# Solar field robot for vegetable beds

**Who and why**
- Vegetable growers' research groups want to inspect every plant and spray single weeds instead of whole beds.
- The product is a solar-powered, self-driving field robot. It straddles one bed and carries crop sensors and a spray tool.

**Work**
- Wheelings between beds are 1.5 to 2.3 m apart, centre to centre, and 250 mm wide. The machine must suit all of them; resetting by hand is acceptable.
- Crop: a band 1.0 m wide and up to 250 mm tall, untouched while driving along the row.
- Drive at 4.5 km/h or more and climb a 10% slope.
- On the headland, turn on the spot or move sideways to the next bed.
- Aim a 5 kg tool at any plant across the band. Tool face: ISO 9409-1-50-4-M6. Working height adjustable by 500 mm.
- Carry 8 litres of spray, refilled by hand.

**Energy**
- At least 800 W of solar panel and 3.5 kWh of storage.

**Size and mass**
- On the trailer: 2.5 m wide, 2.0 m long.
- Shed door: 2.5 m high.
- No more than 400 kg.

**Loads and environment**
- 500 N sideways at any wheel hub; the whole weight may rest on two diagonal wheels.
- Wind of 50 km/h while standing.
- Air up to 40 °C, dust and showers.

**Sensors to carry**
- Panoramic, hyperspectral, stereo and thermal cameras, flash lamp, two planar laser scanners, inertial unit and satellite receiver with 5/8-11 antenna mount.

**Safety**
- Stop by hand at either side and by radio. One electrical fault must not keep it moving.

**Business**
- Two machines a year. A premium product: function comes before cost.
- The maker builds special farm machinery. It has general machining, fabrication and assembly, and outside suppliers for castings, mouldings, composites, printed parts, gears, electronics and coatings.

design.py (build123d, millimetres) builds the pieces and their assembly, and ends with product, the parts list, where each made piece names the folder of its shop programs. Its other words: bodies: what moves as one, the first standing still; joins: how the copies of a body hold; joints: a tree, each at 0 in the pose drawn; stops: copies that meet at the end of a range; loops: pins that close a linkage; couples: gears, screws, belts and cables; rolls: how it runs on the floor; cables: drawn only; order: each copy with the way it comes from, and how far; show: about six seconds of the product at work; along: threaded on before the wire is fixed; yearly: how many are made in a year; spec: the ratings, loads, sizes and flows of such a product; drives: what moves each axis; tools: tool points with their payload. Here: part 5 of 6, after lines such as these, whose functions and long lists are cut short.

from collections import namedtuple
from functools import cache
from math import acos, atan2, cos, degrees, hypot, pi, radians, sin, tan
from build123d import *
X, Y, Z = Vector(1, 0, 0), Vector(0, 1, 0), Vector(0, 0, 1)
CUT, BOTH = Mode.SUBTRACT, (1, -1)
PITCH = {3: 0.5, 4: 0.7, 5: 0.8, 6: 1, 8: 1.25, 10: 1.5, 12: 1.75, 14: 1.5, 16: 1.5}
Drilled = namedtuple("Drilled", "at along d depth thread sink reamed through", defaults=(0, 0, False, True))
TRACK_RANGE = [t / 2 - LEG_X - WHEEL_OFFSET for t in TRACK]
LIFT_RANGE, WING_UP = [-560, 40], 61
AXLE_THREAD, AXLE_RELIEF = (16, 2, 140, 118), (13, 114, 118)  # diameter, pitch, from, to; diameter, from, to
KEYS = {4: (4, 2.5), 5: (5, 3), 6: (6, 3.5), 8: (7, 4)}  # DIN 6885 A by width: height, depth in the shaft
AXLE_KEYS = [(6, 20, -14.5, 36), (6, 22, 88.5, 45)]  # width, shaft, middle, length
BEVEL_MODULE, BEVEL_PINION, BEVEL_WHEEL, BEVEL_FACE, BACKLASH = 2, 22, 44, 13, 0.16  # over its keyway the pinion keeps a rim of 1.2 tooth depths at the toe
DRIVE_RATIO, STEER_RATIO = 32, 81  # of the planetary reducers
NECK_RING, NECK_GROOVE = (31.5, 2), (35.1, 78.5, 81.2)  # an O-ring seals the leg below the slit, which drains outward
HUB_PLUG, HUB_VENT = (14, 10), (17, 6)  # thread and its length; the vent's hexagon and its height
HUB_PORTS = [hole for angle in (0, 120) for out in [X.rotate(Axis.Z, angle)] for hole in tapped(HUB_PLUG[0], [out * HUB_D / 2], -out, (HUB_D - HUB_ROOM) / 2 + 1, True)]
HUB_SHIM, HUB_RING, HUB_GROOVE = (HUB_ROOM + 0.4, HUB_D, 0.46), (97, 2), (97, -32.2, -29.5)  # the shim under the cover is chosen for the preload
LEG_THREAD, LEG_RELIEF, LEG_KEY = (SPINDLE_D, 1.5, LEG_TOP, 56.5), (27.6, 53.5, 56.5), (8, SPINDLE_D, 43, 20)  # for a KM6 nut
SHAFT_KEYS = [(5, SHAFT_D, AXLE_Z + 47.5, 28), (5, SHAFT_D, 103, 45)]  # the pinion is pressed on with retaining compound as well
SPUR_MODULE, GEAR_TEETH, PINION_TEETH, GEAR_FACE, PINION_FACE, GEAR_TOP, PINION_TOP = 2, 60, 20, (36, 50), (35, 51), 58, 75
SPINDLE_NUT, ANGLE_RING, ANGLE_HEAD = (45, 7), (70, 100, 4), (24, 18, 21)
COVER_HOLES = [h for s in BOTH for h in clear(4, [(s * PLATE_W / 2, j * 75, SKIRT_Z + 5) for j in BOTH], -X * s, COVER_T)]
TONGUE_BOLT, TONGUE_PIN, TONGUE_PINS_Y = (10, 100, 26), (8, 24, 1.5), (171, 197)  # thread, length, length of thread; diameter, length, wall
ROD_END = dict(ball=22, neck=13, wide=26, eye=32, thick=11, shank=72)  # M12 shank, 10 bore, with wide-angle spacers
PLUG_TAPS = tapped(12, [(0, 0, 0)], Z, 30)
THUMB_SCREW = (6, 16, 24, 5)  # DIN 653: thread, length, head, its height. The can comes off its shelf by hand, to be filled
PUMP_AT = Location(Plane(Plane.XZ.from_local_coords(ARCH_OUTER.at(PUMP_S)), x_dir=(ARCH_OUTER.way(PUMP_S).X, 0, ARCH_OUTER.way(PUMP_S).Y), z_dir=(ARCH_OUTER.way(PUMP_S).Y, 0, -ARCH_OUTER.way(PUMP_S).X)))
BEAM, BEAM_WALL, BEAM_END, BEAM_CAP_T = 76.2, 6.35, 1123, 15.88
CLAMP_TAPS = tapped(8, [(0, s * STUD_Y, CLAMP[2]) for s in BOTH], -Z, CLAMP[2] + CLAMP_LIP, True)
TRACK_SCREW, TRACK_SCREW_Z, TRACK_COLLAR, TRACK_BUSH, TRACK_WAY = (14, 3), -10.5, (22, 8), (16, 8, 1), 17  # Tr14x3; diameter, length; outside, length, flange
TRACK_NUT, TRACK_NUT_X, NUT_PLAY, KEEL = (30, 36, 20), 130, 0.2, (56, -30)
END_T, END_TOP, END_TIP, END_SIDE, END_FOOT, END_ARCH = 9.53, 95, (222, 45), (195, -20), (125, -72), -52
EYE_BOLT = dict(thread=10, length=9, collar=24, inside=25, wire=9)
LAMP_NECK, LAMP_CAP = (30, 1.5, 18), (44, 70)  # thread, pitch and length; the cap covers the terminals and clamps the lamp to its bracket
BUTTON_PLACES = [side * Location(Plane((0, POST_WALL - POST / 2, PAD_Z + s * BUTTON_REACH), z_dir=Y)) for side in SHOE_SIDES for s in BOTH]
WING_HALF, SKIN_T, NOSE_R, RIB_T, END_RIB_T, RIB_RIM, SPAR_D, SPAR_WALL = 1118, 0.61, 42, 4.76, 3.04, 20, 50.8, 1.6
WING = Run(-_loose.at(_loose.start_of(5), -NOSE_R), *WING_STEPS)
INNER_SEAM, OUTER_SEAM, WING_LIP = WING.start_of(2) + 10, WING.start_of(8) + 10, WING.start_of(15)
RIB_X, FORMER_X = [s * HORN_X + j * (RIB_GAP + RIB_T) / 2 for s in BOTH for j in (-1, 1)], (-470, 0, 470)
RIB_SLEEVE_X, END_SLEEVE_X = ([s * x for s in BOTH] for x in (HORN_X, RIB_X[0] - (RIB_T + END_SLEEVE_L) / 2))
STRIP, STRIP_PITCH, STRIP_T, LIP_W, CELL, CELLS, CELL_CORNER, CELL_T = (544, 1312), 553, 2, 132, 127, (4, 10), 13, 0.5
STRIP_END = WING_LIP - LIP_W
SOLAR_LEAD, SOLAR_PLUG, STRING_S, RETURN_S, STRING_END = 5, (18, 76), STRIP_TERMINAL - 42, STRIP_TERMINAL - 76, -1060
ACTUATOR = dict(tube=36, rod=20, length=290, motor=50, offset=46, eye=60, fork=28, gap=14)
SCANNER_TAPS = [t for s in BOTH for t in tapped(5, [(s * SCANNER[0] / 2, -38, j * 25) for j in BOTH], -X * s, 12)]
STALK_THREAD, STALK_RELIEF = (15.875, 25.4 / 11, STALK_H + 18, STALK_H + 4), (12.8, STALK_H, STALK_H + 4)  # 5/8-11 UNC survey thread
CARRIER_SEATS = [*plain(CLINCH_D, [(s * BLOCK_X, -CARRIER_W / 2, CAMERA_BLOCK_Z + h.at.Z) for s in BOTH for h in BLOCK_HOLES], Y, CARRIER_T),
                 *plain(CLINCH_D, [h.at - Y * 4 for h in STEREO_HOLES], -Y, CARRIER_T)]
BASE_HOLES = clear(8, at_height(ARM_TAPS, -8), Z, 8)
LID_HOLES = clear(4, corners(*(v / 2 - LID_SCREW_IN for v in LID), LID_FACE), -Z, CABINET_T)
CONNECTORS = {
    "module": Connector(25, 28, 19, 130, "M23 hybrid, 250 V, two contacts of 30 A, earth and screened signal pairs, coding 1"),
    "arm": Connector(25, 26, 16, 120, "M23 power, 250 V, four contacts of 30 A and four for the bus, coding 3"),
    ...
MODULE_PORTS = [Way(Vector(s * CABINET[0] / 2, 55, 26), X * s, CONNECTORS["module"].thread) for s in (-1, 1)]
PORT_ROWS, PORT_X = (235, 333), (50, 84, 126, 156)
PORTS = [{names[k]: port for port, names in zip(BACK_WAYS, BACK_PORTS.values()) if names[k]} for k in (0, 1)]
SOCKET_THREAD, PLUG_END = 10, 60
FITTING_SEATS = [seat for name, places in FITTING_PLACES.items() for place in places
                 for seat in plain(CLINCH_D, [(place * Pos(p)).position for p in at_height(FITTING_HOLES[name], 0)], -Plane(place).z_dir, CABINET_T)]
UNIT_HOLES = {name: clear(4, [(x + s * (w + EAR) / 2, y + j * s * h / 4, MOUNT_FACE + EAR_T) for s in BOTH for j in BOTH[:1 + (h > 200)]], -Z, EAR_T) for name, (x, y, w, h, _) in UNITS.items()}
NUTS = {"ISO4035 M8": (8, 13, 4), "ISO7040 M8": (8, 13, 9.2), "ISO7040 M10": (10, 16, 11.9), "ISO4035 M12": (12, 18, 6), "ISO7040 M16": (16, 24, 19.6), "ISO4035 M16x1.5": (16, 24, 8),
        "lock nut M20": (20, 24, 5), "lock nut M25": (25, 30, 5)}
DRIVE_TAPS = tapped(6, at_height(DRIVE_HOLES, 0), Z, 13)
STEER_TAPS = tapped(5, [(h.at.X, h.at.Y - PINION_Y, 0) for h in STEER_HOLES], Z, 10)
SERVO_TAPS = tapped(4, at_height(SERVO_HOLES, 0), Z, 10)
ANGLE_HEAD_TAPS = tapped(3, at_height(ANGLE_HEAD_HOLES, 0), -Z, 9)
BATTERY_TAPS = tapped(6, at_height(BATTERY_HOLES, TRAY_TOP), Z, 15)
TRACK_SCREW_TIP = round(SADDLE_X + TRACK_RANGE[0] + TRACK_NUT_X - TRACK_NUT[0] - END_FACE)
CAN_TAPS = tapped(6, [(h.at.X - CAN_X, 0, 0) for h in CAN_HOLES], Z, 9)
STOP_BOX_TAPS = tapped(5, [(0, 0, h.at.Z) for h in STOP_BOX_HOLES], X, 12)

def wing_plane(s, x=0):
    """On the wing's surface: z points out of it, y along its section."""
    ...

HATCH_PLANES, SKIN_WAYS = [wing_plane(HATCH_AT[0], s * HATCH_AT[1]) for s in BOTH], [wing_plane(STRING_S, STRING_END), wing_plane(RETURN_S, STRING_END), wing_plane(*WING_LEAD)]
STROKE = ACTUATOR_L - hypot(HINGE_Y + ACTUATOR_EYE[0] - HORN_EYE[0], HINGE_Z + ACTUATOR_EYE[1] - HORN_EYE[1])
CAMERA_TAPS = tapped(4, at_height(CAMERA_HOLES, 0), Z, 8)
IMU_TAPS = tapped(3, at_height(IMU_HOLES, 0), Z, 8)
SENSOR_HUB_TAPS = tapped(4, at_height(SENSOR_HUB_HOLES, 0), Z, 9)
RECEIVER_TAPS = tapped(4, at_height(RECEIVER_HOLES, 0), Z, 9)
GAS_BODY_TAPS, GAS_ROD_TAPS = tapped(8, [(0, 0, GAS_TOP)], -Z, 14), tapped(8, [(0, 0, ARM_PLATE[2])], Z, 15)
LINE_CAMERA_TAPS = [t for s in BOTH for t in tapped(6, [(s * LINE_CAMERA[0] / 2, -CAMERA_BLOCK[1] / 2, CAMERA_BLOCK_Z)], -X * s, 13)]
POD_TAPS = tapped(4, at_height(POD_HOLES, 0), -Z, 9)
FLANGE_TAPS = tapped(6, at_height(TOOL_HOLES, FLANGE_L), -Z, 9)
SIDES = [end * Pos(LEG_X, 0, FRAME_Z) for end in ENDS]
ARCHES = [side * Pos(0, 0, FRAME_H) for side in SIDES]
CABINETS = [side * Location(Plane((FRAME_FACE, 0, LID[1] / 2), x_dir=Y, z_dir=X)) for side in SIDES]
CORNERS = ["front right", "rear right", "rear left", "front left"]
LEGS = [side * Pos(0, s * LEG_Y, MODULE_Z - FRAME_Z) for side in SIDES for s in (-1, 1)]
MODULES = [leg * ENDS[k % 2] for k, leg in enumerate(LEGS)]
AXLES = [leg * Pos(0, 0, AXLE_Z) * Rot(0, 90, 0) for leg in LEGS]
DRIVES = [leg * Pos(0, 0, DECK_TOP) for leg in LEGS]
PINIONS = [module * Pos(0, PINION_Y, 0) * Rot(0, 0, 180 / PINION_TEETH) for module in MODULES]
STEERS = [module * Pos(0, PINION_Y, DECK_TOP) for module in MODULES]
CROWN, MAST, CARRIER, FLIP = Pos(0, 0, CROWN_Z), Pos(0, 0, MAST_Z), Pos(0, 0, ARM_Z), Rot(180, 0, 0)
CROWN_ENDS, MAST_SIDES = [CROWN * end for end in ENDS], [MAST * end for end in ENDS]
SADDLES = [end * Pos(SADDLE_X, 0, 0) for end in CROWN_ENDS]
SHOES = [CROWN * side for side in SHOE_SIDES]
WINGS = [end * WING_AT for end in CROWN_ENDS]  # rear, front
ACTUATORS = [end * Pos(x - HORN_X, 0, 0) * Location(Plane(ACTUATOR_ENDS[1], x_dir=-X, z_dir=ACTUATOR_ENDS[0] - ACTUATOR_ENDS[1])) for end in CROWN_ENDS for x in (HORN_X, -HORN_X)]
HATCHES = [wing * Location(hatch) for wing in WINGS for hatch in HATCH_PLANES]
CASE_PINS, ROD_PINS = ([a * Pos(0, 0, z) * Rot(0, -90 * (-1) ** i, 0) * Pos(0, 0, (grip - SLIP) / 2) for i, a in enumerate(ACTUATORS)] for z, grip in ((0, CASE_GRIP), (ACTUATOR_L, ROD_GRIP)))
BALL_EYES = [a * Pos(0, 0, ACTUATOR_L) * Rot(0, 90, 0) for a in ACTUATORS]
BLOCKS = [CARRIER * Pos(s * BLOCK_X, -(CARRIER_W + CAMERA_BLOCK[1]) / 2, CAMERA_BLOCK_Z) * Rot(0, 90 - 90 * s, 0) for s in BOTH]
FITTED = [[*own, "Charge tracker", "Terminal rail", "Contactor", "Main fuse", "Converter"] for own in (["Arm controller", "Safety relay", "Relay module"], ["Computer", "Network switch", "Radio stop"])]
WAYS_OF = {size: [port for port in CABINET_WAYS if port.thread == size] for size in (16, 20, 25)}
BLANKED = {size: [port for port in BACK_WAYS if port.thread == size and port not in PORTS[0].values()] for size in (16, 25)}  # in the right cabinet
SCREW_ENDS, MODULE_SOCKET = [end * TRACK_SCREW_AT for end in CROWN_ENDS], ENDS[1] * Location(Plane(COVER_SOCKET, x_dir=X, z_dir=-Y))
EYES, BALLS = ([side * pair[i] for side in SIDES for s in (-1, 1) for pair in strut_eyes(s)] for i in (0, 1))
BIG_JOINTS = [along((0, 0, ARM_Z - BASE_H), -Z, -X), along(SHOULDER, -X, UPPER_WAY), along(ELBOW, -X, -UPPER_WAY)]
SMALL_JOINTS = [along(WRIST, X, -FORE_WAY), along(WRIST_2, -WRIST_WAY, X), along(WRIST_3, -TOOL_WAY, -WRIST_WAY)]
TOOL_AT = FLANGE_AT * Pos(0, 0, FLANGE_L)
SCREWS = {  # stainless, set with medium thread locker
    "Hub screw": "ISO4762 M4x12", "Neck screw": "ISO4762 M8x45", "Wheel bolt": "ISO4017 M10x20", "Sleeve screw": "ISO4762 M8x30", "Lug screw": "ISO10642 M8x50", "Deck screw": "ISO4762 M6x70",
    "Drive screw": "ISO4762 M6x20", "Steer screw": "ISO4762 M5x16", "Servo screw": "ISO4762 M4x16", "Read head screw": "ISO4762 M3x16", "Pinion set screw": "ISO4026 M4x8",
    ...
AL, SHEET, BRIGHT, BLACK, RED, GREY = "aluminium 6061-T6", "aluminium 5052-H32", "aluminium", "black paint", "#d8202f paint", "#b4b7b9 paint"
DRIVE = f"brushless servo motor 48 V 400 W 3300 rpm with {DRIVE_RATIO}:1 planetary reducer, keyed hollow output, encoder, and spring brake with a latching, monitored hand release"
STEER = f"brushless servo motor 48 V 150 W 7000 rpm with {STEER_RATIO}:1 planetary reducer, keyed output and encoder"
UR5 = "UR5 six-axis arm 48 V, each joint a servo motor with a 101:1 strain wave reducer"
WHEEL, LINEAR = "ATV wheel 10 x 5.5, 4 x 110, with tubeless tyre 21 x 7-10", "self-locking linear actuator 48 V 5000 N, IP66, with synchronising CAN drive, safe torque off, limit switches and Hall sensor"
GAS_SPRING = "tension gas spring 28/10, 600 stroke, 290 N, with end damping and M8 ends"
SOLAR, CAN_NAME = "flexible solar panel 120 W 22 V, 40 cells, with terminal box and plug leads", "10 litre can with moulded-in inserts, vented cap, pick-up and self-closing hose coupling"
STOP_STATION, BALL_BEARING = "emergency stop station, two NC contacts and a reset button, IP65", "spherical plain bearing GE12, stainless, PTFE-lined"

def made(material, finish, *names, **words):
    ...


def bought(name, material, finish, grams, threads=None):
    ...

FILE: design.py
def thread(male, d, pitch, a, b):
    return {"male": male, "d": d, "pitch": pitch, "from": list(a), "to": list(b)}


def female(holes):
    return [thread(False, h.thread, PITCH[h.thread], h.at, h.at + h.along * h.depth) for h in holes if h.thread]


def male(d, pitch, z0, z1):
    return [thread(True, d, pitch, Z * z0, Z * z1)]


def connector(circuit):
    size, *_, grams, kind = CONNECTORS[circuit]
    return bought(f"panel socket M{size}x{PITCH[16]} with cable plug, IP67: {kind}", "brass", "black plastic", grams, male(size, PITCH[16], -SOCKET_THREAD, 0))


def lock_nut(size):
    return bought(f"gland lock nut M{size}x{PITCH[16]}", "brass", "nickel", size / 2, [thread(False, size, PITCH[16], Z * 0, Z * NUTS[f"lock nut M{size}"][2])])


PIECES = {
    **made(AL, BRIGHT, "Wheel star", "Hub housing", "Hub cover", "Steering sleeve", "Module plate", "Strut lug", "Deck pillar", "Motor deck", "Side truss",
           "Plate spacer", "Ridge spacer", "Strut tube", "Camera block", "Tool plate", "Wing spar", "Spar plug", "Wing strap", "Hatch rail", "Clamp shoe", "Rib sleeve", "End sleeve"),
    **made(AL, BRIGHT, "Strut plug", threads=female(PLUG_TAPS)), **made(AL, BRIGHT, "Track clamp", threads=female(CLAMP_TAPS)),
    **made(AL, BLACK, "Side beam", "Upright", "Battery tray", "Arch foot", "Saddle", "Strut boss", "Crown beam", "Beam doubler", "Beam cap", "Post", "Post cap", "Clamp pad", "Horn", "Stop bar",
           "Mast yoke", "Mast cheek", "Crossbar", "Antenna stalk", "Slide tube", "Arm plate", "Shelf"),
    **made(AL, "#3a3b3f paint", "End plate"),
    **made(SHEET, BLACK, "Motor cover half", "Motor cover back", "Motor cover lid", "Arch cheek", "Arch outer skin", "Arch inner skin", "Lamp bracket", "Carrier"),
    **made(SHEET, GREY, "Cabinet", "Cabinet gusset", "Cabinet lid", "Battery panel"),
    **made(SHEET, RED, "Ridge cover", "Wing end", "Wing root skin", "Wing under skin", "Wing top skin", "Hatch"),
    **made(SHEET, BRIGHT, "Electronics plate", "Wing rib", "Wing former", "End shim", "Cabinet tab"),
    **made("alloy steel 42CrMo4", "nickel", "Leg", "Axle"), **made("alloy steel 42CrMo4", "steel", "Drive shaft"),
    **made("steel C45", "blackened steel", "Steering gear", "Steering pinion"), **made("steel C45", "zinc steel", "Wheel hub"),
    **made("stainless steel 303", "blackened steel", "Hinge pin"), **made("stainless steel 304", "stainless steel", "Hub shim"),
    **made("PA12", "black plastic", "Mast cowl"), **made("acetal (POM)", "black plastic", "Guide button"), **made("FR4", "green", "Stop board"),
    **{name: {"bought": size, "finish": "stainless steel"} for name, size in {
        **SCREWS, "Axle washer": "ISO7089 M16", "Axle nut": "ISO7040 M16", "Clamp nut": "ISO7040 M8", "Clamp washer": "ISO7089 M8", "Strut washer": "ISO7089 M10", "Rod end nut": "ISO4035 M12",
        "Gland nut": "ISO4035 M16x1.5", "Lift clamp nut": "ISO4035 M8", "Standoff": "STANDOFF M3x15", "Lid standoff": "STANDOFF M4x10",
        **dict.fromkeys(("Fitting nut", "Pump nut", "Carrier nut"), "CLINCH M4"), **dict.fromkeys(("Case clip", "Rod clip"), "DIN6799 9")}.items()},
    "Case pin": bought("grooved clevis pin 12 x 83", "stainless steel", "stainless steel", 82), "Rod pin": bought("grooved clevis pin 12 x 34", "stainless steel", "stainless steel", 38),
    "Hinge bush": bought("flanged polymer plain bearing 20x23x21.5", "PA6", "grey plastic", 4), "Leg bush": bought("sintered bronze bush 15x19x15, oil-filled", "sintered bronze", "bronze", 11),
    "Seal runner": bought("hardened and ground inner ring IR 25x30x20", "steel", "steel", 33), "Neck pin": bought("dowel pin with pulling thread ISO 8735 8x18", "steel", "steel", 6),
    "Tongue bolt": bought("hexagon bolt ISO 4014 M10x100, 10.9, zinc flake", "steel", "zinc steel", 72, male(10, PITCH[10], -TONGUE_BOLT[1], TONGUE_BOLT[2] - TONGUE_BOLT[1])),
    "Tongue nut": bought("lock nut ISO 7040 M10, class 10, zinc flake", "steel", "zinc steel", 12, [thread(False, 10, PITCH[10], Z * 0, Z * NUTS["ISO7040 M10"][2])]),
    "Tongue washer": bought("hardened washer ISO 7089 10, 300 HV, zinc flake", "steel", "zinc steel", 3.6), "Tongue pin": bought("slotted spring pin ISO 8752 8x24", "stainless steel", "stainless steel", 5.6),
    "Drain plug": bought("sealing plug DIN 906 M14x1.5", "stainless steel", "stainless steel", 9, male(HUB_PLUG[0], PITCH[14], -HUB_PLUG[1], 0)),
    "Vent plug": bought("screw-in membrane vent M14x1.5 with a pre-coated sealing thread, IP67", "stainless steel", "stainless steel", 16, male(HUB_PLUG[0], PITCH[14], -HUB_PLUG[1], 0)),
    "Lid plug": bought("blind grommet 12 x 1.5", "rubber EPDM", "black rubber", 1),
    "Eye bolt": bought("swivel eye bolt M10x9, 400 kg in any direction", "steel", RED, 75, male(EYE_BOLT["thread"], PITCH[10], -EYE_BOLT["length"], 0)),
    "Horn bearing": bought(BALL_BEARING, "stainless steel", "stainless steel", 8), "Horn ball": bought(BALL_BEARING, "stainless steel", "chrome", 9),
    "Saddle tape": bought("self-adhesive polymer glide tape 18 x 0.5", "PA6", "black plastic", 4), "Clamp tape": bought("self-adhesive polymer glide tape 32 x 0.5", "PA6", "black plastic", 1.5),
    "Can screw": bought("knurled thumb screw DIN 653 M6x16", "stainless steel", "stainless steel", 21, male(6, PITCH[6], -THUMB_SCREW[1], 0)),
    "Track screw": bought("lead screw Tr14x3, 772 long, with collar and hexagon socket", "stainless steel", "stainless steel", 770, male(*TRACK_SCREW, TRACK_SCREW_TIP, -END_T)),
    "Track nut": bought("block nut for a lead screw Tr14x3", "bronze", "bronze", 150, [thread(False, *TRACK_SCREW, X * -TRACK_NUT[0] / 2, X * TRACK_NUT[0] / 2)]),
    "Track bush": bought("flanged polymer plain bearing 14x16x8", "PA6", "grey plastic", 1), "Thrust washer": bought("polymer thrust washer 14x22x1", "PA6", "grey plastic", 0.3),
    "Glide tape": bought("self-adhesive polyamide glide tape 30 x 0.25", "PA6", "black plastic", 6), "Cable guide": bought("closed cable guide ring 52 x 21", "PA6", "black plastic", 10),
    **dict.fromkeys(("Cabinet socket", "Module socket"), connector("module")), **{f"{circuit.title()} socket": connector(circuit) for circuit in CONNECTORS if circuit != "module"},
    "Socket nut": lock_nut(25), "Wide socket nut": lock_nut(25), "Wing socket nut": lock_nut(20),
    **{name: bought(f"blanking plug M{size} with seal", "PA6", "black plastic", grams, male(size, PITCH[16], -SOCKET_THREAD, 0)) for name, size, grams in (("Blanking plug", 16, 3), ("Wide blanking plug", 25, 7))},
    "Stop gland": bought("elbow cable gland M16, IP68", "PA6", "black plastic", 18, male(16, PITCH[16], -8, 0)),
    **{name: {"bought": f"ORING {bore}x{cord}", "material": "rubber NBR"} for name, (bore, cord) in (("Hub O-ring", HUB_RING), ("Neck O-ring", NECK_RING))},
    "Lid gasket": bought("self-adhesive closed-cell EPDM foam strip 12 x 6, butt-joined", "foam", "black rubber", 22),
    "Shoe lining": bought("self-adhesive rubber strip 20 x 1.5, 80 Shore A", "rubber NBR", "black rubber", 3),
    "Gas spring body": bought(GAS_SPRING, "steel", BLACK, 900, female(GAS_BODY_TAPS)), "Gas spring rod": bought(GAS_SPRING, "steel", "chrome", 580, female(GAS_ROD_TAPS)),
    "Cowl insert": {"bought": "INSERT M4x6"}, "Cabinet gland": {"bought": "GLAND M16"},
    **{f"Pinion bearing {part}": bought("double-row angular contact ball bearing 3002-2RS", "steel", "steel", grams) for part, grams in (("inner", 20), ("outer", 24))},
    **{f"Foot bearing {part}": {"bought": "BEARING 6804"} for part in ("inner", "outer")},
    "Tyre": bought(WHEEL, "rubber", "#38342f rubber", 4900), "Rim": bought(WHEEL, "aluminium", "#2a2a2c paint", 1500),
    **{name: bought(f"parallel key DIN 6885 A {w}x{KEYS[w][0]}x{length}", "steel", "steel", grams)
       for name, (w, _, _, length), grams in (("Axle key", AXLE_KEYS[0], 10), ("Hub key", AXLE_KEYS[1], 12), ("Pinion key", SHAFT_KEYS[0], 5), ("Reducer key", SHAFT_KEYS[1], 9), ("Leg key", LEG_KEY, 8))},
    **{f"{place} {part}": bought(f"tapered roller bearing {size}", "steel", "steel", round(grams * share))
       for place, size, grams in (("Inboard", "32004", 97), ("Outboard", "32005", 110), ("Spindle", "32006", 170)) for part, share in (("cone", 0.65), ("cup", 0.35))},
    "Axle seal": bought("double-lip shaft seal 30x40x7", "rubber NBR", "black rubber", 8), "Leg seal": bought("double-lip shaft seal 38x55x7", "rubber NBR", "black rubber", 13),
    **{f"{name} grommet": bought(f"cable grommet {size}", "rubber EPDM", "black rubber", grams)
       for name, size, grams in (("Solar", "16 x 1, sealing on 5", 1), ("Beam", "20 x 7", 1), ("Ridge", "20 x 25", 3), ("Loop", "34 x 4", 2), ("Lead", "14 x 4", 1),
                                 ("Yoke", "20 x 10", 1), ("Skin", "16 x 1", 1))},
    "Crown wheel": bought(f"stock bevel gear, module {BEVEL_MODULE}, {BEVEL_WHEEL} teeth, case-hardened, 20 bore", "steel", "steel", 430),
    "Bevel pinion": bought(f"stock bevel gear, module {BEVEL_MODULE}, {BEVEL_PINION} teeth, case-hardened, 15 bore", "steel", "steel", 130),
    "Spindle nut": bought("shaft lock nut DIN 981 KM6, self-locking", "steel", "steel", 43, [thread(False, *LEG_THREAD[:2], Z * 0, Z * SPINDLE_NUT[1])]),
    "Angle ring": bought("magnetic ring for an absolute angle encoder, 70 x 100", "steel", "dark grey", 90),
    "Read head": bought("absolute encoder read head 5 V, SSI", "PA6", "black plastic", 25, female(ANGLE_HEAD_TAPS)),
    "Drive reducer": bought(DRIVE, "steel", "steel", 1350, female(DRIVE_TAPS)), "Drive carrier": bought(DRIVE, "steel", "steel", 700), "Drive stator": bought(DRIVE, "aluminium", BLACK, 1350),
    "Drive rotor": bought(DRIVE, "steel", "steel", 550), "Drive brake": bought(DRIVE, "steel", "zinc steel", 450), "Drive encoder": bought(DRIVE, "PA6", "black plastic", 40),
    "Steer reducer": bought(STEER, "steel", "steel", 480, female(STEER_TAPS)), "Steer carrier": bought(STEER, "steel", "steel", 290), "Steer stator": bought(STEER, "steel", BLACK, 340),
    "Steer rotor": bought(STEER, "steel", "steel", 140), "Steer encoder": bought(STEER, "PA6", "black plastic", 25),
    "Servo drive": bought("two-channel CAN servo drive 48 V, 20 A and 12 A peak, with brake output and safe torque off", "aluminium", "#2c4f8a paint", 420, female(SERVO_TAPS)),
    "Battery": bought("lithium iron phosphate battery 51.2 V 40 Ah, IP67, with protection, thermistors, 100 A fuse, grips and a keyed plug", "aluminium", BLACK, 20000, female(BATTERY_TAPS)),

    "Arm controller": bought("UR5 OEM control box 48 V 600 W", "steel", "#8d9094 paint", 4700), "Computer": bought("fanless rugged computer 24 V 90 W with CAN, Ethernet and FireWire", "aluminium", BLACK, 4500),
    "Charge tracker": bought("MPPT solar charge controller 150 V 10 A for a 48 V battery", "aluminium", "#2c6fb5 paint", 650),
    "Terminal rail": bought("35 mm rail with fused terminal blocks 250 V 125 A", "PA6", "grey plastic", 500), "Contactor": bought("DC contactor 200 A, 24 V coil, with mirror contact and precharge", "PA6", "black plastic", 430),
    "Main fuse": bought("fuse block 80 V with an 80 A main fuse and three 15 A branch fuses", "PA6", "black plastic", 140), "Converter": bought("DC converter 48 V to 24 V 480 W", "aluminium", BRIGHT, 700),
    "Safety relay": bought("two-channel safety relay 24 V 2 W, with cross-fault detection, monitored reset, feedback loop and four force-guided 6 A contacts", "PA6", "#e8c020 plastic", 200),
    "Radio stop": bought("radio emergency stop receiver 24 V 3 W, 2.4 GHz, PL d, with two force-guided contacts and its hand transmitter", "PC", "#e8c020 plastic", 300),
    "Relay module": bought("CAN module 24 V 2 W with watchdog, two 2 A relay outputs and two inputs", "PA6", "grey plastic", 110),
    "Isolator": bought("lockable rotary DC isolator, IP66, two poles 100 A for the battery and two 150 V 16 A for the solar string", "PA6", "#d0201c plastic", 320),
    "Charge socket": bought("keyed charging socket 60 V 15 A with cap, IP67", "PA6", "black plastic", 45),
    "Filter fan": bought("filter fan 24 V 8 W, 45 m3/h at 60 Pa, IP54, with finger guard", "ABS", "grey plastic", 260), "Air outlet": bought("louvred air outlet 92 x 92 with filter mat, IP54", "ABS", "grey plastic", 60),
    "Receiver": bought("RTK satellite receiver with UHF modem and Wi-Fi on Ethernet, 12 V 6 W, IP67", "aluminium", BLACK, 260, female(RECEIVER_TAPS)),
    "Wing junction box": bought("junction box 150 V 15 A, IP67, with terminals", "PC", "black plastic", 70),
    "Sensor hub": bought("sensor hub 24 V 6 W with network switch, two fused 24 V outputs of 1.5 A, and three 12 V outputs of 1 A", "aluminium", BLACK, 140, female(SENSOR_HUB_TAPS)),
    "Network switch": bought("gigabit network switch 24 V 8 W", "steel", "#2c4f8a paint", 450),
    "Rod end": bought("rod end M12, 10 bore, wide angle", "steel", "stainless steel", 80, male(12, PITCH[12], ROD_END["shank"], 20)), "Rod end ball": bought("rod end M12, 10 bore, wide angle", "steel", "chrome", 28),
    "Spray can": bought(CAN_NAME, "HDPE", "#d8172f plastic", 620, female(CAN_TAPS)), "Can cap": bought(CAN_NAME, "HDPE", "black plastic", 130),
    "Pump": bought("diaphragm pump 24 V 40 W 4 bar, with filter and pressure switch", "PA6", "black plastic", 1300),
    "Stop box": bought(STOP_STATION, "PC", "#c4c7c9 plastic", 220, female(STOP_BOX_TAPS)), "Stop button": bought(STOP_STATION, "PC", "#d0201c plastic", 20),
    "Lamp": bought("LED work lamp 24 V 10 W", "aluminium", BLACK, 260, male(*LAMP_NECK[:2], -LAMP_NECK[2], 0)), "Lamp glass": bought("LED work lamp 24 V 10 W", "PC", "white plastic", 20),
    "Lamp cap": bought("sealed terminal cap M30x1.5", "PA6", "black plastic", 40, [thread(False, *LAMP_NECK[:2], Z * 0, Z * -LAMP_NECK[2])]),
    "Rub screw": bought("nylon button head screw M8x12", "PA6", "white plastic", 2, male(8, PITCH[8], -12, 0)),
    "Solar backsheet": bought(SOLAR, "PET", "white plastic", 1450), "Solar cells": bought(SOLAR, "glass", "#2b3650 plastic", 450),
    "Solar terminal box": bought(SOLAR, "PC", "black plastic", 20), "Solar plug": bought("mated pair of solar plugs 1000 V 30 A, IP68, in a self-adhesive clip", "PC", "black plastic", 22),
    "Actuator case": bought(LINEAR, "aluminium", BLACK, 2300), "Actuator rod": bought(LINEAR, "steel", BLACK, 600),
    "Inertial unit": bought("inertial measuring unit 12 V 1 W", "aluminium", "#b02020 paint", 30, female(IMU_TAPS)),
    "Laser scanner": bought("planar laser scanner 24 V 10 W", "aluminium", "#e4e4e0 paint", 1000, female(SCANNER_TAPS)), "Scanner window": bought("planar laser scanner 24 V 10 W", "PC", "black plastic", 100),
    "Panoramic camera": bought("Ladybug3 panoramic camera 12 V 7 W", "aluminium", "#c0202f paint", 2200, female(CAMERA_TAPS)), "Camera lens": bought("Ladybug3 panoramic camera 12 V 7 W", "glass", "black plastic", 35),
    "Disc antenna": bought("GNSS antenna with 5/8-11 mount", "ASA", "#cfcfca plastic", 500, [thread(False, *STALK_THREAD[:2], Z * 0, Z * 20)]),
    **{name: bought(f"{what} with M10 bulkhead connector", "PA6", "black plastic", grams, male(10, PITCH[10], -30, 0))
       for name, what, grams in (("Stub aerial", "2.4 GHz aerial", 60), ("Whip aerial", "UHF whip aerial", 50), ("Aerial socket", "Wi-Fi whip aerial", 25))},
    "Thermal camera": bought("thermal camera 12 V 4 W", "aluminium", BLACK, 500, female(POD_TAPS)), "Flash lamp": bought("LED flash lamp 24 V 30 W", "aluminium", BLACK, 500, female(POD_TAPS)),
    "Line camera": bought("hyperspectral line-scan camera 12 V 5 W", "aluminium", "#24466e paint", 2100, female(LINE_CAMERA_TAPS)),
    "Camera connector": bought("hyperspectral line-scan camera 12 V 5 W", "aluminium", BRIGHT, 50),
    "Stereo camera": bought("stereo colour camera 12 V 4 W", "aluminium", "#d6d8d8 paint", 1100),
    **{f"{size} {name}": bought(UR5, material, finish, grams[i]) for i, size in enumerate(("Large", "Small")) for name, material, finish, grams in (
        ("joint housing", "aluminium", "#7d8084 paint", (850, 300)), ("joint cap", "ABS", "#84b4cc plastic", (55, 22)), ("joint seal", "rubber", "black rubber", (6, 4)),
        ("circular spline", "steel", "steel", (900, 300)), ("flexspline", "steel", "steel", (520, 170)), ("joint stator", "steel", "copper", (750, 230)), ("joint rotor", "steel", "steel", (380, 110)),
        ("joint brake", "steel", "zinc steel", (110, 35)), ("joint encoder", "PA6", "black plastic", (30, 12)), ("joint driver", "FR4", "green plastic", (55, 25)))},
    "Arm base": bought(UR5, "aluminium", "#7d8084 paint", 620), "Upper arm tube": bought(UR5, "aluminium", BRIGHT, 1150), "Arm elbow": bought(UR5, "aluminium", "#55585c paint", 620),
    "Forearm tube": bought(UR5, "aluminium", BRIGHT, 650), "Tool flange": bought(UR5, "aluminium", BRIGHT, 190, female(FLANGE_TAPS)),
    "Spray valve": bought("solenoid spray valve 24 V 6 W with cone nozzle", "stainless steel", "#2a2a2c paint", 150, male(10, PITCH[10], -11, 0)),
    "Nozzle": bought("solenoid spray valve 24 V 6 W with cone nozzle", "stainless steel", "chrome", 15)}
PIECES["Leg"]["threads"], PIECES["Axle"]["threads"], PIECES["Antenna stalk"]["threads"] = male(*LEG_THREAD), male(*AXLE_THREAD), male(*STALK_THREAD)


def ids(k, names):
    """The copies in group k: "Leg, 4 Sleeve screw" is one leg and four screws to a group."""
    found = []
    for item in names.split(", "):
        first, _, rest = item.partition(" ")
        count, name = (int(first), rest) if first.isdigit() else (1, item)
        found += [f"{name}-{k * count + i + 1}" for i in range(count)]
    return found


def uneven(k, name, counts):
    """The copies in group k, where the groups have different numbers of them."""
    return [f"{name}-{sum(counts[:k]) + i + 1}" for i in range(counts[k])]


def way(group, vector):
    return [round(v, 4) for v in (group * Pos(vector)).position - group.position]


def point(group, *at):
    return [round(v, 3) for v in (group * Pos(*at)).position]


def step(copies, group=None, vector=Z, travel=60):
    return {"put": copies, **({"from": way(group, Vector(vector).normalized()), "travel": travel} if group else {})}


def aside(name, steps, *coming):
    """A group that is built by itself, then put on."""
    return [{"group": name, "steps": steps}, step([f"@{name}"], *coming)]


def driven_in(copies, group, holes, travel=40):
    """Screws go in along their holes, those of one direction together."""
    return [step([c for c, h in zip(copies, holes) if tuple(h.along) == d], group, -Vector(d), travel) for d in dict.fromkeys(tuple(h.along) for h in holes)]


def copies_in(steps):
    return [c for s in steps for c in (copies_in(s["steps"]) if "steps" in s else s["put"]) if c[0] != "@"]


def module_steps(k):
    n, leg, axle, corner = lambda names: ids(k, names), LEGS[k], AXLES[k], CORNERS[k]
    shaft = [step(n("Drive shaft")), step(n("Pinion bearing inner, Pinion bearing outer"), leg, -Z), step(n("Pinion key"), leg, X, 20)]
    rotating = [step(n("Axle")), step(n("Axle key"), axle, X, 20), step(n("Crown wheel"), axle, -Z), step(n("Inboard cone, Inboard cup"), axle, -Z), step(n("Outboard cone, Outboard cup"), axle, Z, 110),
                step(n("Seal runner"), axle, Z, 100)]
    lid = [step(n("Hub cover")), step(n("Hub shim"), axle), {"put": n("Hub O-ring"), "in_place": "wound"}]  # the ring is stretched into its groove
    hub = [step(n("Hub housing")), *aside(f"{corner} shaft", shaft, leg, Z, 80), {"put": n("Bevel pinion"), "path": [way(leg, Z * -31), way(leg, X * -70)]},
           {"put": n("Neck O-ring"), "in_place": "wound"}, *driven_in(n("Drain plug, Vent plug"), axle, HUB_PORTS, 20),
           *aside(f"{corner} axle", rotating, axle, -Z, 180), *aside(f"{corner} hub cover", lid, axle, -Z), step(n("6 Hub screw"), axle, -Z), step(n("Axle seal"), axle, Z, 90),
           step(n("Hub key"), axle, X, 20), step(n("Wheel hub"), axle, Z, 80), step(n("Axle washer"), axle), step(n("Axle nut"), axle),
           *aside(f"{corner} spindle", [step(n("Leg")), step(n("Leg bush"), leg, -Z, 70)], leg, Z, 400), step(n("Neck pin"), axle, Z, 12), step(n("2 Neck screw"), axle, Y)]
    sleeve = [step(n("Steering sleeve")), step(n("2 Spindle cone, 2 Spindle cup")[::2], leg, -Z), step(n("2 Spindle cone, 2 Spindle cup")[1::2], leg), step(n("Leg seal"), leg, -Z)]
    deck = [step(n("Motor deck")), step(n("Drive reducer, Drive carrier, Drive stator, Drive rotor, Drive brake, Drive encoder"), leg), step(n("4 Drive screw"), leg, -Z),
            step(n("Steer reducer, Steer carrier, Steer stator, Steer rotor, Steer encoder"), leg, Z, 70), step(n("4 Steer screw"), leg, -Z), step(n("Steering pinion"), leg, -Z),
            step(n("Pinion set screw"), PINIONS[k], -X, 20), step(n("Foot bearing inner, Foot bearing outer"), leg, -Z, 20),
            step(n("Servo drive"), leg), step(n("2 Servo screw"), leg, -Z), step(n("Read head"), leg, -Z), step(n("2 Read head screw"), leg)]
    return [step(n("Module plate")), *aside(f"{corner} sleeve", sleeve, leg, -Z), step(n("4 Sleeve screw"), leg, -Z), step(n("Strut lug"), leg, -Z), step(n("2 Lug screw"), leg, -Z, 80),
            *aside(f"{corner} hub", hub, leg, -Z, 180), step(n("Leg key"), leg, X, 20), step(n("Steering gear"), leg, Z, 90), step(n("Angle ring"), leg, Z, 70),
            step(n("Spindle nut"), leg), step(n("Reducer key"), leg, X, 20), step(n("4 Deck pillar"), leg), *aside(f"{corner} deck", deck, leg, Z, 90), step(n("4 Deck screw"), leg, Z, 80)]


def cover_steps(k):
    n, module = lambda names: ids(k, names), MODULES[k]
    cover = [step(n("Motor cover half")), step(n("Motor cover back"), module, Y), step(n("Motor cover lid"), module), step(n("Lid plug"), module, Z, 10),
             step(n("Module socket"), module, Y, 20), step(n("Socket nut"), module, -Y, 20)]
    return [*aside(f"{CORNERS[k]} cover", cover, module, Z, 380), *driven_in(n("4 Cover screw"), module, COVER_HOLES)]


def strut_steps(k):
    ends = [2 * k, 2 * k + 1]
    return [step(ids(k, "Strut tube")), *(step(ids(e, "Strut plug"), EYES[e], -Z) for e in ends),
            *(s for e in ends for s in aside(f"rod end {e + 1}", [step(ids(e, "Rod end, Rod end ball")), step(ids(e, "Rod end nut"), EYES[e])], EYES[e], -Z))]


def cabinet_steps(k):
    n, cabinet, name = lambda names: ids(k, names), CABINETS[k], ("right", "left")[k]
    inward = lambda ways: [Drilled(at, -out, 0, 0) for at, out, _ in ways]
    outward = lambda holes: [h._replace(along=-h.along) for h in holes]
    units, unit_screws = [f"{u}-{1 + (k and u in FITTED[0])}" for u in FITTED[k]], uneven(k, "Unit screw", [sum(len(UNIT_HOLES[u]) for u in names) for names in FITTED])
    back_sockets = [f"{circuit.title()} socket-{1 + (k and circuit in PORTS[0])}" for circuit in PORTS[k]] + (n(f"{len(BLANKED[16])} Blanking plug, Wide blanking plug") if k == 0 else [])
    nuts = [pair for nut, ways in zip(("Gland nut", "Wing socket nut", "Wide socket nut"), WAYS_OF.values()) for pair in zip(n(f"{len(ways)} {nut}"), ways)]
    past_the_gussets = lambda at, out, _: [way(cabinet, out * -20), *([way(cabinet, Y * -60)] if at.Y == PORT_ROWS[1] else []), way(cabinet, Z * 200)]
    plate = [step(n("Electronics plate")), *([step(n("4 Standoff"), cabinet, -Z), step(n("Stop board"), cabinet), step(n("4 Board screw"), cabinet)] if k == 0 else []), step(units, cabinet), step(unit_screws, cabinet)]
    box = [step(n("Cabinet")), step(n("4 Cabinet gusset"), cabinet), step(n("4 Lid standoff"), cabinet, -Z, 20), *driven_in(n("10 Fitting nut"), cabinet, outward(FITTING_SEATS), 20),
           step(n("2 Cabinet gland") + back_sockets, cabinet, -Z), *driven_in(n("2 Cabinet socket"), cabinet, inward(MODULE_PORTS)),
           *({"put": [nut], "path": past_the_gussets(*port)} for nut, port in nuts)]
    return [*aside(f"{name} cabinet", box, cabinet, Z, 80), step(n("4 Plate spacer"), cabinet, Z, 200), *aside(f"{name} electronics", plate, cabinet, Z, 200), step(n("4 Cabinet screw"), cabinet, Z, 200),
            step(n("Filter fan, Isolator, Charge socket"), cabinet, X, 70), step(n("10 Fitting screw")[:6], cabinet, X), step(n("2 Air outlet"), cabinet, -Y), step(n("10 Fitting screw")[6:], cabinet, -Y),
            *aside(f"{name} lid", [step(n("Cabinet lid")), step(n("Lid gasket"), cabinet, -Z, 80)], cabinet, Z, 80), *driven_in(n("4 Lid screw"), cabinet, LID_HOLES)]


def side_steps(k):
    n, side, name, own = lambda names: ids(k, names), SIDES[k], ("right", "left")[k], (2 * k, 2 * k + 1)
    skin = [step(n("Arch outer skin")), step(n("4 Pump nut"), ARCHES[k] * PUMP_AT, -Z, 20)]
    arch = [step(n("2 Arch cheek")[:1]), *aside(f"{name} arch skin", skin, side, -Y), step(n("Saddle"), side), step(n("Arch inner skin"), side, -X - Z), step(n("Strut boss"), side, -Y),
            step(n("2 Arch cheek")[1:], side, -Y), step(n("Arch foot"), side, -Z), step(n("Shelf"), side, X, 80), step(n("Track nut, 2 Saddle tape"), side),
            *(s for half, j in zip(own, BOTH) for s in (step(ids(half, "2 Cable guide"), side, Y * j), step(ids(half, "4 Guide screw"), side, Y * j)))]
    return [step(n("Side beam")), step(n("2 Upright"), side, -Z), step(n("Battery tray"), side, -Z), step(n("4 Tray screw"), side, -Z), step(ids(own[0], "Side truss"), side, X), step(ids(own[0], "8 Truss screw"), side, X),
            *(s for m in own for s in [*aside(f"{CORNERS[m]} module", module_steps(m), MODULES[m], -Y, 120), step(ids(m, "2 Tongue pin"), side, X, 30)]),
            step(ids(own[1], "Side truss"), side, -X, 20), step(ids(own[1], "8 Truss screw"), side, -X), step(ids(own[0], "6 Tongue washer"), side, X), step(n("6 Tongue bolt"), side, X, 110),
            step(ids(own[1], "6 Tongue washer"), side, -X), step(n("6 Tongue nut"), side, -X), step(n("2 Cabinet tab"), side), step(n("4 Tab screw"), side), *aside(f"{name} arch", arch, side), step(n("4 Foot screw"), side),
            *(s for m in own for ends in [(2 * m, 2 * m + 1)] for s in [*(step(ids(e, "Strut washer"), BALLS[e]) for e in ends), *aside(f"{CORNERS[m]} strut", strut_steps(m), side, (-1, -(-1) ** m, 0)),
                                                                        *(step(ids(e, "Strut pin"), BALLS[e]) for e in ends)]), *cabinet_steps(k),
            *(s for m in own for s in (step(ids(m, "Tyre, Rim"), AXLES[m], Z, 180), step(ids(m, "Wheel star"), AXLES[m], Z, 100), step(ids(m, "4 Wheel bolt"), AXLES[m], Z, 100))),
            *([step(n("Pump"), ARCHES[0] * PUMP_AT), step(n("4 Pump screw"), ARCHES[0] * PUMP_AT), step(n("Spray can, Can cap"), side, X, 260), step(n("2 Can screw"), side, -Z, 20)] if k == 0 else []),
            *(s for m in own for s in cover_steps(m)), step(n("Battery"), side, -X, 90), step(n("4 Battery screw"), side, -Z), step(n("Battery panel"), side, -X), step(n("4 Panel screw"), side, -X)]


def clamp_steps(k):
    return [s for c in (2 * k, 2 * k + 1) for s in [*aside(f"track clamp {c + 1}", [step(ids(c, "Track clamp")), step(ids(c, "Clamp tape, 2 Clamp stud"), CROWN, -Z)], CROWN, Z, 130),
                                                    step(ids(c, "2 Clamp washer"), CROWN, -Z, 16), step(ids(c, "2 Clamp nut"), CROWN, -Z, 16)]]


def pin_steps(k, name, places):
    return [step(ids(k, f"{name} pin"), places[k], Z, 90), step(ids(k, f"{name} clip"), places[k], Y, 20)]


def wing_steps(k):
    n, wing, own = lambda names: ids(k, names), WINGS[k], (2 * k, 2 * k + 1)
    on_wing = lambda s: wing_plane(s).z_dir
    root = [step(n("Wing root skin")), *(step(ids(a, "2 Hatch rail"), HATCHES[a], -Z, 20) for a in own)]
    return [step(n("Wing spar")), *(step([c], wing, X, WING_HALF - x + 80) for x, c in sorted(zip([*RIB_X, *FORMER_X, *RIB_SLEEVE_X, *END_SLEEVE_X], n("4 Wing rib, 3 Wing former, 2 Rib sleeve, 2 End sleeve")))),
            *(step([c], wing, X * s) for pieces in (n("2 Wing end"), n("2 Spar plug"), n("2 Hinge bush")) for c, s in zip(pieces, BOTH)),
            *(step([strap], wing, on_wing(seam)) for strap, seam in zip(n("2 Wing strap"), (INNER_SEAM, OUTER_SEAM))),
            *aside(f"root skin {k + 1}", root, wing, Plane.YZ.from_local_coords(WING.way(INNER_SEAM)), 640),
            *(step([c], wing, -p.z_dir, 10) for c, p in zip(n("2 Solar grommet, Skin grommet"), SKIN_WAYS)),
            *(s for a in own for s in (step(ids(a, "Actuator case, Actuator rod"), ACTUATORS[a], -Z, 1400), *pin_steps(a, "Case", CASE_PINS))), step(n("Wing junction box"), wing, X),
            step(n("Wing under skin"), wing, on_wing(INNER_SEAM / 2)), step(n("Wing top skin"), wing, on_wing(WING_LIP - 1)),
            *(step(ids(4 * k + i, "Solar backsheet, Solar cells, Solar terminal box"), wing, on_wing(STRIP_END - STRIP[1] / 2)) for i in range(4)), step(n("5 Solar plug"), wing, on_wing(STRING_S)),
            *(step(ids(a, piece), HATCHES[a]) for a in own for piece in ("Hatch", "6 Hatch screw"))]


def end_steps(k):
    n, end = lambda names: ids(k, names), CROWN_ENDS[k]
    stop = [step(n("Stop bar")), step(n("Stop box, Stop button"), end, X), step(n("2 Stop box screw, Stop gland"), end, -X), step(n("Thrust washer"), end, -X)]
    return [step(n("2 Hinge pin"), end, X), step(n("6 Hinge screw"), end, X), step(n("Track bush"), end, X), step(n("Track screw"), end, X, 10 - TRACK_SCREW_TIP),
            *aside(f"stop station {k + 1}", stop, end, X), step(n("3 Stop bar screw"), end, X),
            step(n("3 Ridge spacer"), end), {"put": n("Ridge cover"), "path": [way(end, Z * 8), way(end, X * 80), way(end, Z * 60)]}, step(n("Ridge screw"), end),
            step(n("Lamp bracket"), end), step(n("2 Lamp foot screw"), end), *(step(ids(i, "Lamp, Lamp glass"), end, X) for i in (2 * k, 2 * k + 1)), step(n("2 Lamp cap"), end, -X)]


one = lambda names: ids(0, names)
JOINT_FIXED = ["joint housing", "joint cap", "joint seal", "circular spline", "joint stator", "joint brake", "joint encoder", "joint driver"]
ARM_AXES = ["arm base", "shoulder", "elbow", "wrist 1", "wrist 2", "wrist 3"]
in_joint = lambda i, *parts: [f"{'Large' if i < 3 else 'Small'} {part}-{i % 3 + 1}" for part in parts]
ARM_LINKS = {
    "shoulder link": in_joint(0, *JOINT_FIXED) + in_joint(1, "flexspline"), "upper arm": in_joint(1, *JOINT_FIXED) + one("Upper arm tube") + in_joint(2, *JOINT_FIXED),
    "forearm": in_joint(2, "flexspline") + one("Arm elbow, Forearm tube") + in_joint(3, *JOINT_FIXED), "wrist link 1": in_joint(3, "flexspline") + in_joint(4, *JOINT_FIXED),
    "wrist link 2": in_joint(4, "flexspline") + in_joint(5, *JOINT_FIXED), "flange": in_joint(5, "flexspline") + one("Tool flange")}
ARM_ROTORS = {f"{axis} rotor": in_joint(i, "joint rotor") for i, axis in enumerate(ARM_AXES)}
ARM_COPIES = one("Arm base, Large flexspline") + [c for copies in (ARM_LINKS | ARM_ROTORS).values() for c in copies]

CROWN_STEPS = [step(one("Crown beam")), *(step(ids(k, "Beam cap"), CROWN_ENDS[k], X) for k in (0, 1)), step(one("2 Horn"), CROWN, -Z), step(one("Post"), CROWN, -Z, 460), *(step(ids(k, "Clamp pad"), SHOES[k], Y) for k in (0, 1)),
               *(step(ids(k, "Beam doubler"), CROWN_ENDS[k], Y) for k in (0, 1)),
               *(step([yoke], CROWN, Z, 280) for yoke in one("2 Mast yoke")), step(one("Post cap"), CROWN), step(one("4 Track stop, 4 Beam grommet, 2 Yoke grommet"), CROWN, -Z, 20),
               *({"put": [c], "path": [way(place, Z * 8), way(CROWN, Z * -210)]} for c, place in zip(one("4 Guide button"), BUTTON_PLACES)),
               *(s for k, shoe in enumerate(SHOES) for s in ({"group": f"shoe {k + 1}", "steps": [step(ids(k, "Clamp shoe")), step(ids(k, "Shoe lining"), shoe, -Y)]},
                                                             {"put": [f"@shoe {k + 1}"], "path": [way(shoe, Y * -16), way(shoe, Z * -170)]})),
               *(step(ids(k, "Horn bearing, Horn ball"), eye, Z, 20) for k, eye in enumerate(BALL_EYES)),
               *(s for k, end in enumerate(CROWN_ENDS) for s in (step(ids(k, "End shim"), end, X), step(ids(k, "End plate"), end, X), step(ids(k, "4 End screw, 2 Rub screw, 2 Eye bolt"), end, X)))]
CARRIER_STEPS = [step(one("Arm plate")), step(one("Slide tube"), CARRIER), *aside("carrier tray", [step(one("Carrier")), *driven_in(one("6 Carrier nut"), CARRIER, [h._replace(along=-h.along) for h in CARRIER_SEATS])], CARRIER, Z, 1000),
                 *(step(ids(k, "Glide tape"), SHOES[k], -Y) for k in (0, 1)), step(one("Gas spring body, Gas spring rod"), CARRIER, Z, 1000), step(one("Gas foot screw"), CARRIER, -Z), {"put": ["Sensor hub-2"], "path": [way(CARRIER, X * -60), way(CARRIER, Z * -140)]},
                 step(one("Thermal camera, Flash lamp"), CARRIER, -Z, 140), step(one("6 Pod screw, 2 Loop grommet, 2 Lead grommet"), CARRIER),
                 step(one("2 Camera block"), CARRIER, -Y), step(one("4 Block screw"), CARRIER, -Y), step(one("Line camera, Camera connector"), CARRIER, -Y), *(step(ids(k, "Line camera screw"), BLOCKS[k], X) for k in (0, 1)),
                 step(one("Stereo camera"), CARRIER, Y), step(one("2 Stereo screw"), CARRIER, Y)]
TOOL_STEPS = [step(one("Tool plate"), TOOL_AT), step(one("4 Tool screw"), TOOL_AT), step(one("Spray valve, Nozzle"), TOOL_AT)]
MAST_STEPS = [step(one("Sensor hub"), MAST, -X), step(one("Receiver"), MAST, X), step(one("2 Mast hub screw, 2 Receiver screw"), MAST, -Z), step(one("Inertial unit"), MAST, X),
              step(one("2 Inertial screw"), MAST, -Z), *aside("cowl", [step(one("Mast cowl")), step(one("2 Cowl insert"), MAST, -Z)], MAST, Z, 140),
              step(one("2 Cowl screw"), MAST, -Z), *(s for k, side in enumerate(MAST_SIDES) for s in (step(ids(k, "Mast cheek"), side, X), step(ids(k, "8 Mast screw")[:4], side, X))),
              step(one("Crossbar"), MAST), step(one("2 Crossbar screw, 2 Cheek top screw"), MAST), step(one("Panoramic camera, 6 Camera lens"), MAST), step(one("4 Camera screw"), MAST, -Z, 20),
              step(one("Antenna stalk"), MAST), step(one("Stalk screw"), MAST, -Z), step(one("Disc antenna, Stub aerial, Whip aerial, Aerial socket"), MAST, Z, 170),
              *(step(ids(k, "Laser scanner, Scanner window"), side, Y, 120) for k, side in enumerate(MAST_SIDES)), *(step(ids(k, "8 Mast screw")[4:], side, X) for k, side in enumerate(MAST_SIDES))]
ORDER = [*CROWN_STEPS, *aside("carrier", CARRIER_STEPS, CARRIER, -Z, 850), step(one("Gas top screw"), MAST),
         *(s for k in range(4) for shoe in [SHOES[k // 2]] for s in aside(f"lift clamp {k + 1}", [step(ids(k, "Lift clamp screw")), step(ids(k, "Lift clamp nut"), shoe, -Y)], shoe, Y)),
         *(s for k in (0, 1) for s in [*aside(("right side", "left side")[k], side_steps(k), CROWN, -Z), *clamp_steps(k)]), *MAST_STEPS,
         step(ARM_COPIES, CARRIER, -Z), *({"put": [c], "path": [[0, 0, -21], [0, 3 * h.at.Y, 0]]} for c, h in zip(one("4 Arm screw"), BASE_HOLES)), *TOOL_STEPS,
         *(s for k in (0, 1) for s in [*aside(("rear wing", "front wing")[k], wing_steps(k), ACTUATORS[2 * k], -Z, 220), *(s for a in (2 * k, 2 * k + 1) for s in pin_steps(a, "Rod", ROD_PINS))]),
         *end_steps(0), *end_steps(1), step(one("Ridge grommet"), CROWN, Z, 30)]

BODIES = {"crown": one("Crown beam")}
JOINTS, COUPLES, DRIVEN, JOINS = [], [], [], []
SCREW_TURN = 360 / TRACK_SCREW[1]  # degrees for a millimetre


def joint(name, kind, on, moves, copies, group, at, axis, **words):
    BODIES[moves] = copies
    JOINTS.append({"name": name, "type": kind, "on": on, "moves": moves, "at": point(group, *at), "axis": way(group, axis), **words})


def join(how, k, base, names):
    JOINS.extend([copy, base if "-" in base else ids(k, base)[0], how] for copy in ids(k, names))


for k, name in enumerate(("right", "left")):
    joint(f"{name} track", "slide", "crown", f"{name} side", copies_in(side_steps(k) + clamp_steps(k)), SADDLES[k], (0, 0, BEAM / 2), X, range=TRACK_RANGE, holds_by=[f"Clamp tape-{2 * k + 1}", "Crown beam-1"])
    joint(f"{name} track screw", "hinge", "crown", f"{name} lead screw", ids(k, "Track screw"), SCREW_ENDS[k], (0, 0, 0), -Z, range=[t * SCREW_TURN for t in TRACK_RANGE])
    COUPLES.append({"follows": f"{name} track", "drive": f"{name} track screw", "ratio": 1 / SCREW_TURN, "between": ids(k, "Track nut, Track screw")})
    join("press", k, "End plate", "Track bush")
    join("glue", k, "Saddle", "2 Saddle tape")
    for cheek in ids(k, "2 Arch cheek"):
        join("weld", k, cheek, "Arch foot, Arch outer skin, Arch inner skin, Strut boss, Saddle, Shelf")  # TIG
    for end in ("Arch foot", "Saddle"):
        join("weld", k, end, "Arch outer skin, Arch inner skin")  # TIG, right across; the outer skin's seam at the saddle from inside, before the inner skin goes on
    join("weld", k, "Cabinet", "4 Cabinet gusset")
    for i in range(4 * k, 4 * k + 4):
        join("press", i, "Cabinet gusset", "Lid standoff")
    join("press", k, "Cabinet", "10 Fitting nut")
    join("press", k, "Arch outer skin", "4 Pump nut")
    join("glue", k, "Cabinet lid", "Lid gasket")
    join("weld", k, "Crown beam-1", "Beam doubler, Beam cap, Horn")

for k, corner in enumerate(CORNERS):
    n, side = lambda names: ids(k, names), f"{corner.split()[1]} side"
    moving = {f"{corner} leg": n("Leg, Leg key, Leg bush, Neck pin, 2 Neck screw, Neck O-ring, Drain plug, Vent plug, Hub shim, Hub O-ring, 2 Spindle cone, Steering gear, Angle ring, Spindle nut, "
                                 "Hub housing, Hub cover, 6 Hub screw, Inboard cup, Outboard cup, Axle seal, Pinion bearing outer"),
              f"{corner} tyre": n("Tyre, Rim, Wheel star, 4 Wheel bolt, Wheel hub, Axle washer, Axle nut, Axle, Axle key, Hub key, Crown wheel, Inboard cone, Outboard cone, Seal runner"),
              f"{corner} shaft": n("Drive shaft, Pinion key, Reducer key, Bevel pinion, Pinion bearing inner, Drive carrier"), f"{corner} drive rotor": n("Drive rotor"),
              f"{corner} pinion": n("Steering pinion, Pinion set screw, Foot bearing inner, Steer carrier"), f"{corner} steer rotor": n("Steer rotor")}
    BODIES[side] = [c for c in BODIES[side] if not any(c in copies for copies in moving.values())]
    for (body, copies), name, on, group in zip(moving.items(), ("steering", "wheel", "shaft", "drive rotor", "pinion", "steer rotor"), (side, f"{corner} leg", f"{corner} leg", side, side, side),
                                               (LEGS[k], AXLES[k], LEGS[k], DRIVES[k], PINIONS[k], STEERS[k])):
        joint(f"{corner} {name}", "hinge", on, body, copies, group, (0, 0, 0), Z)
    # The drive rotor turns with shaft and leg together; only the shaft's share is coupled
    COUPLES += [{"follows": f"{corner} shaft", "drive": f"{corner} wheel", "ratio": BEVEL_WHEEL / BEVEL_PINION, "between": n("Bevel pinion, Crown wheel")},
                {"follows": f"{corner} drive rotor", "drive": f"{corner} shaft", "ratio": DRIVE_RATIO, "between": n("Drive rotor, Drive carrier"), "unit": True},
                {"follows": f"{corner} pinion", "drive": f"{corner} steering", "ratio": -GEAR_TEETH / PINION_TEETH, "between": n("Steering pinion, Steering gear")},
                {"follows": f"{corner} steer rotor", "drive": f"{corner} pinion", "ratio": STEER_RATIO, "between": n("Steer rotor, Steer carrier"), "unit": True}]
    # Wheel: 1.15 N m x 32 x 2 x 0.9 at 3300 rpm / 64, twice that at 20 A. Steering: 0.19 N m x 81 x 3 x 0.72 at 7000 rpm / 243.
    DRIVEN += [{"joint": f"{corner} wheel", "by": n("Drive stator, Drive rotor"), "rated": 65, "peak": 130, "speed": 309, "brake": True, "with": f"{corner} steering"},
               {"joint": f"{corner} steering", "by": n("Steer stator, Steer rotor"), "rated": 33, "peak": 90, "speed": 170}]
    for base, names in (("Hub housing", "Neck pin, Outboard cup, Axle seal"), ("Hub cover", "Inboard cup"), ("Axle", "Inboard cone, Outboard cone, Seal runner"), ("Steering pinion", "Foot bearing inner"),
                        ("Drive shaft", "Pinion bearing inner, Bevel pinion"), ("Steering sleeve", "2 Spindle cup, Leg seal"), ("Leg", "2 Spindle cone, Leg bush")):
        join("press", k, base, names)  # the bevel pinion with retaining compound
    join("clamp", k, "Leg", "Hub housing")
    join("press", k, "Module plate", "2 Tongue pin")
    join("press", k, "Motor cover lid", "Lid plug")
    join("glue", k, "Track clamp", "Clamp tape")
    join("glue", k, "Steering gear", "Angle ring")
    join("weld", k, "Motor cover lid", "Motor cover half, Motor cover back")
    join("weld", k, "Strut tube", "2 Strut plug")
    join("weld", k, "Motor cover half", "Motor cover back")

for k, name in enumerate(("rear", "front")):
    n, wing = lambda names: ids(k, names), f"{name} wing"
    joint(wing, "hinge", "crown", wing, [c for c in copies_in(wing_steps(k)) if "Actuator" not in c], WINGS[k], (0, 0, 0), X, range=[-WING_UP, 0])
    join("glue", k, "Wing spar", "4 Wing rib, 3 Wing former, 2 Rib sleeve, 2 End sleeve, 2 Wing end, 2 Spar plug")  # structural acrylic
    for end in (2 * k, 2 * k + 1):
        join("press", end, "Spar plug", "Hinge bush")
    for strap, skin in zip(n("2 Wing strap"), ("Wing under skin", "Wing top skin")):
        join("glue", k, strap, f"Wing root skin, {skin}")
    join("glue", k, "Wing under skin", "Wing top skin")
    join("glue", k, "Wing root skin", "4 Hatch rail, 5 Solar plug")
    join("press", k, "Wing root skin", "2 Solar grommet, Skin grommet")
    for skin in n("Wing root skin, Wing under skin, Wing top skin"):
        join("glue", k, skin, "4 Wing rib, 3 Wing former, 2 Wing end")
    for skin in n("Wing root skin, Wing top skin"):
        join("glue", k, skin, "4 Solar backsheet")  # elastic polymer adhesive
    for strip in range(4 * k, 4 * k + 4):
        join("glue", strip, "Solar backsheet", "Solar cells, Solar terminal box")  # bought as one laminate
    join("glue", k, n("4 Wing rib")[1], "Wing junction box")

ACTUATOR_NAMES = ["rear left actuator", "rear right actuator", "front right actuator", "front left actuator"]
for k, name in enumerate(ACTUATOR_NAMES):
    n = lambda names: ids(k, names)
    joint(f"{name} pivot", "hinge", f"{name.split()[0]} wing", f"{name} case", n("Actuator case"), ACTUATORS[k], (0, 0, 0), X)
    joint(name, "slide", f"{name} case", f"{name} rod", n("Actuator rod, Rod pin, Rod clip"), ACTUATORS[k], (0, 0, ACTUATOR["length"]), Z, range=[-round(STROKE, 1), 0])
    DRIVEN.append({"joint": name, "by": n("Actuator case, Actuator rod"), "rated": 5000, "peak": 5000, "speed": 6, "brake": True})  # its screw locks itself
    join("press", k, f"Horn-{1 + (k in (1, 2))}", "Horn bearing")
    for pin in ("Case", "Rod"):
        join("snap", k, f"{pin} pin", f"{pin} clip")

joint("payload height", "slide", "crown", "carrier", [c for c in copies_in(CARRIER_STEPS) if c != "Gas spring body-1"] + one("Arm base, Large flexspline, 4 Arm screw"), CROWN, (0, 0, 0), Z,
      range=LIFT_RANGE, holds_by=one("Shoe lining, Slide tube"), after={"shoulder": -45, "elbow": -120})  # the arm is raised to clear the soil
ARM_LINKS["flange"] += copies_in(TOOL_STEPS)
# The ranges are the arm's own. With the hose on, its controller's limits are 180 each way at the base and 90 at the other joints, and keep it off the carrier
for i, (axis, on, link, group) in enumerate(zip(ARM_AXES, ["carrier", *ARM_LINKS], ARM_LINKS, BIG_JOINTS + SMALL_JOINTS)):
    joint(axis, "hinge", on, link, ARM_LINKS[link], group, (0, 0, 0), Z, range=[-360, 360])
    joint(f"{axis} rotor", "hinge", link if i < 2 else on, f"{axis} rotor", ARM_ROTORS[f"{axis} rotor"], group, (0, 0, 0), Z)
    COUPLES.append({"follows": f"{axis} rotor", "drive": axis, "ratio": 101 if i < 2 else -101, "between": in_joint(i, "joint rotor", "flexspline"), "unit": True})
    DRIVEN.append({"joint": axis, "by": in_joint(i, "joint stator", "joint rotor"), "rated": 150 if i < 3 else 28, "peak": 150 if i < 3 else 28, "speed": 180, "brake": True})

join("weld", 0, "Post", "Crown beam, Post cap, 2 Clamp pad, 2 Mast yoke")
join("press", 0, "Post", "4 Guide button")
join("glue", 0, "Slide tube", "2 Glide tape")
join("weld", 0, "Slide tube", "Arm plate, Carrier")
join("weld", 0, "Arm plate", "Carrier")
join("press", 0, "Crown beam", "4 Beam grommet, Ridge grommet")  # all grommets are pushed in by hand
for k in (0, 1):
    join("press", k, "Mast yoke", "Yoke grommet")
    join("glue", k, "Clamp shoe", "Shoe lining")
join("press", 0, "Carrier", "2 Loop grommet, 2 Lead grommet, 6 Carrier nut")
join("press", 0, "Mast cowl", "2 Cowl insert")  # set hot
join("press", 0, "Electronics plate", "4 Standoff")


# ================================================================ cables and hoses
def on(body, group, *points):
    """Stations on a body, in a group's coordinates: (x, y, z), or (x, y, z, heading)."""
    return [(body, Vector(point(group, *p[:3])), Vector(way(group, p[3])) if p[3:] else None) for p in points]


def cable(d, *legs):
    """Where a station has no heading, the cable runs on smoothly between its neighbours."""
    stations, through = [station for leg in legs for station in leg], []
    for i, (body, at, heading) in enumerate(stations):
        if heading is None:
            before, after = at - stations[i - 1][1], stations[i + 1][1] - at
            heading = before.normalized() * after.length + after.normalized() * before.length
        through.append([body, [round(v, 1) for v in at], [round(v, 3) for v in heading.normalized()]])
    return {"d": d, "finish": "black rubber", "through": through}


def back(stations):
    return [(body, at, None if heading is None else -heading) for body, at, heading in stations[::-1]]
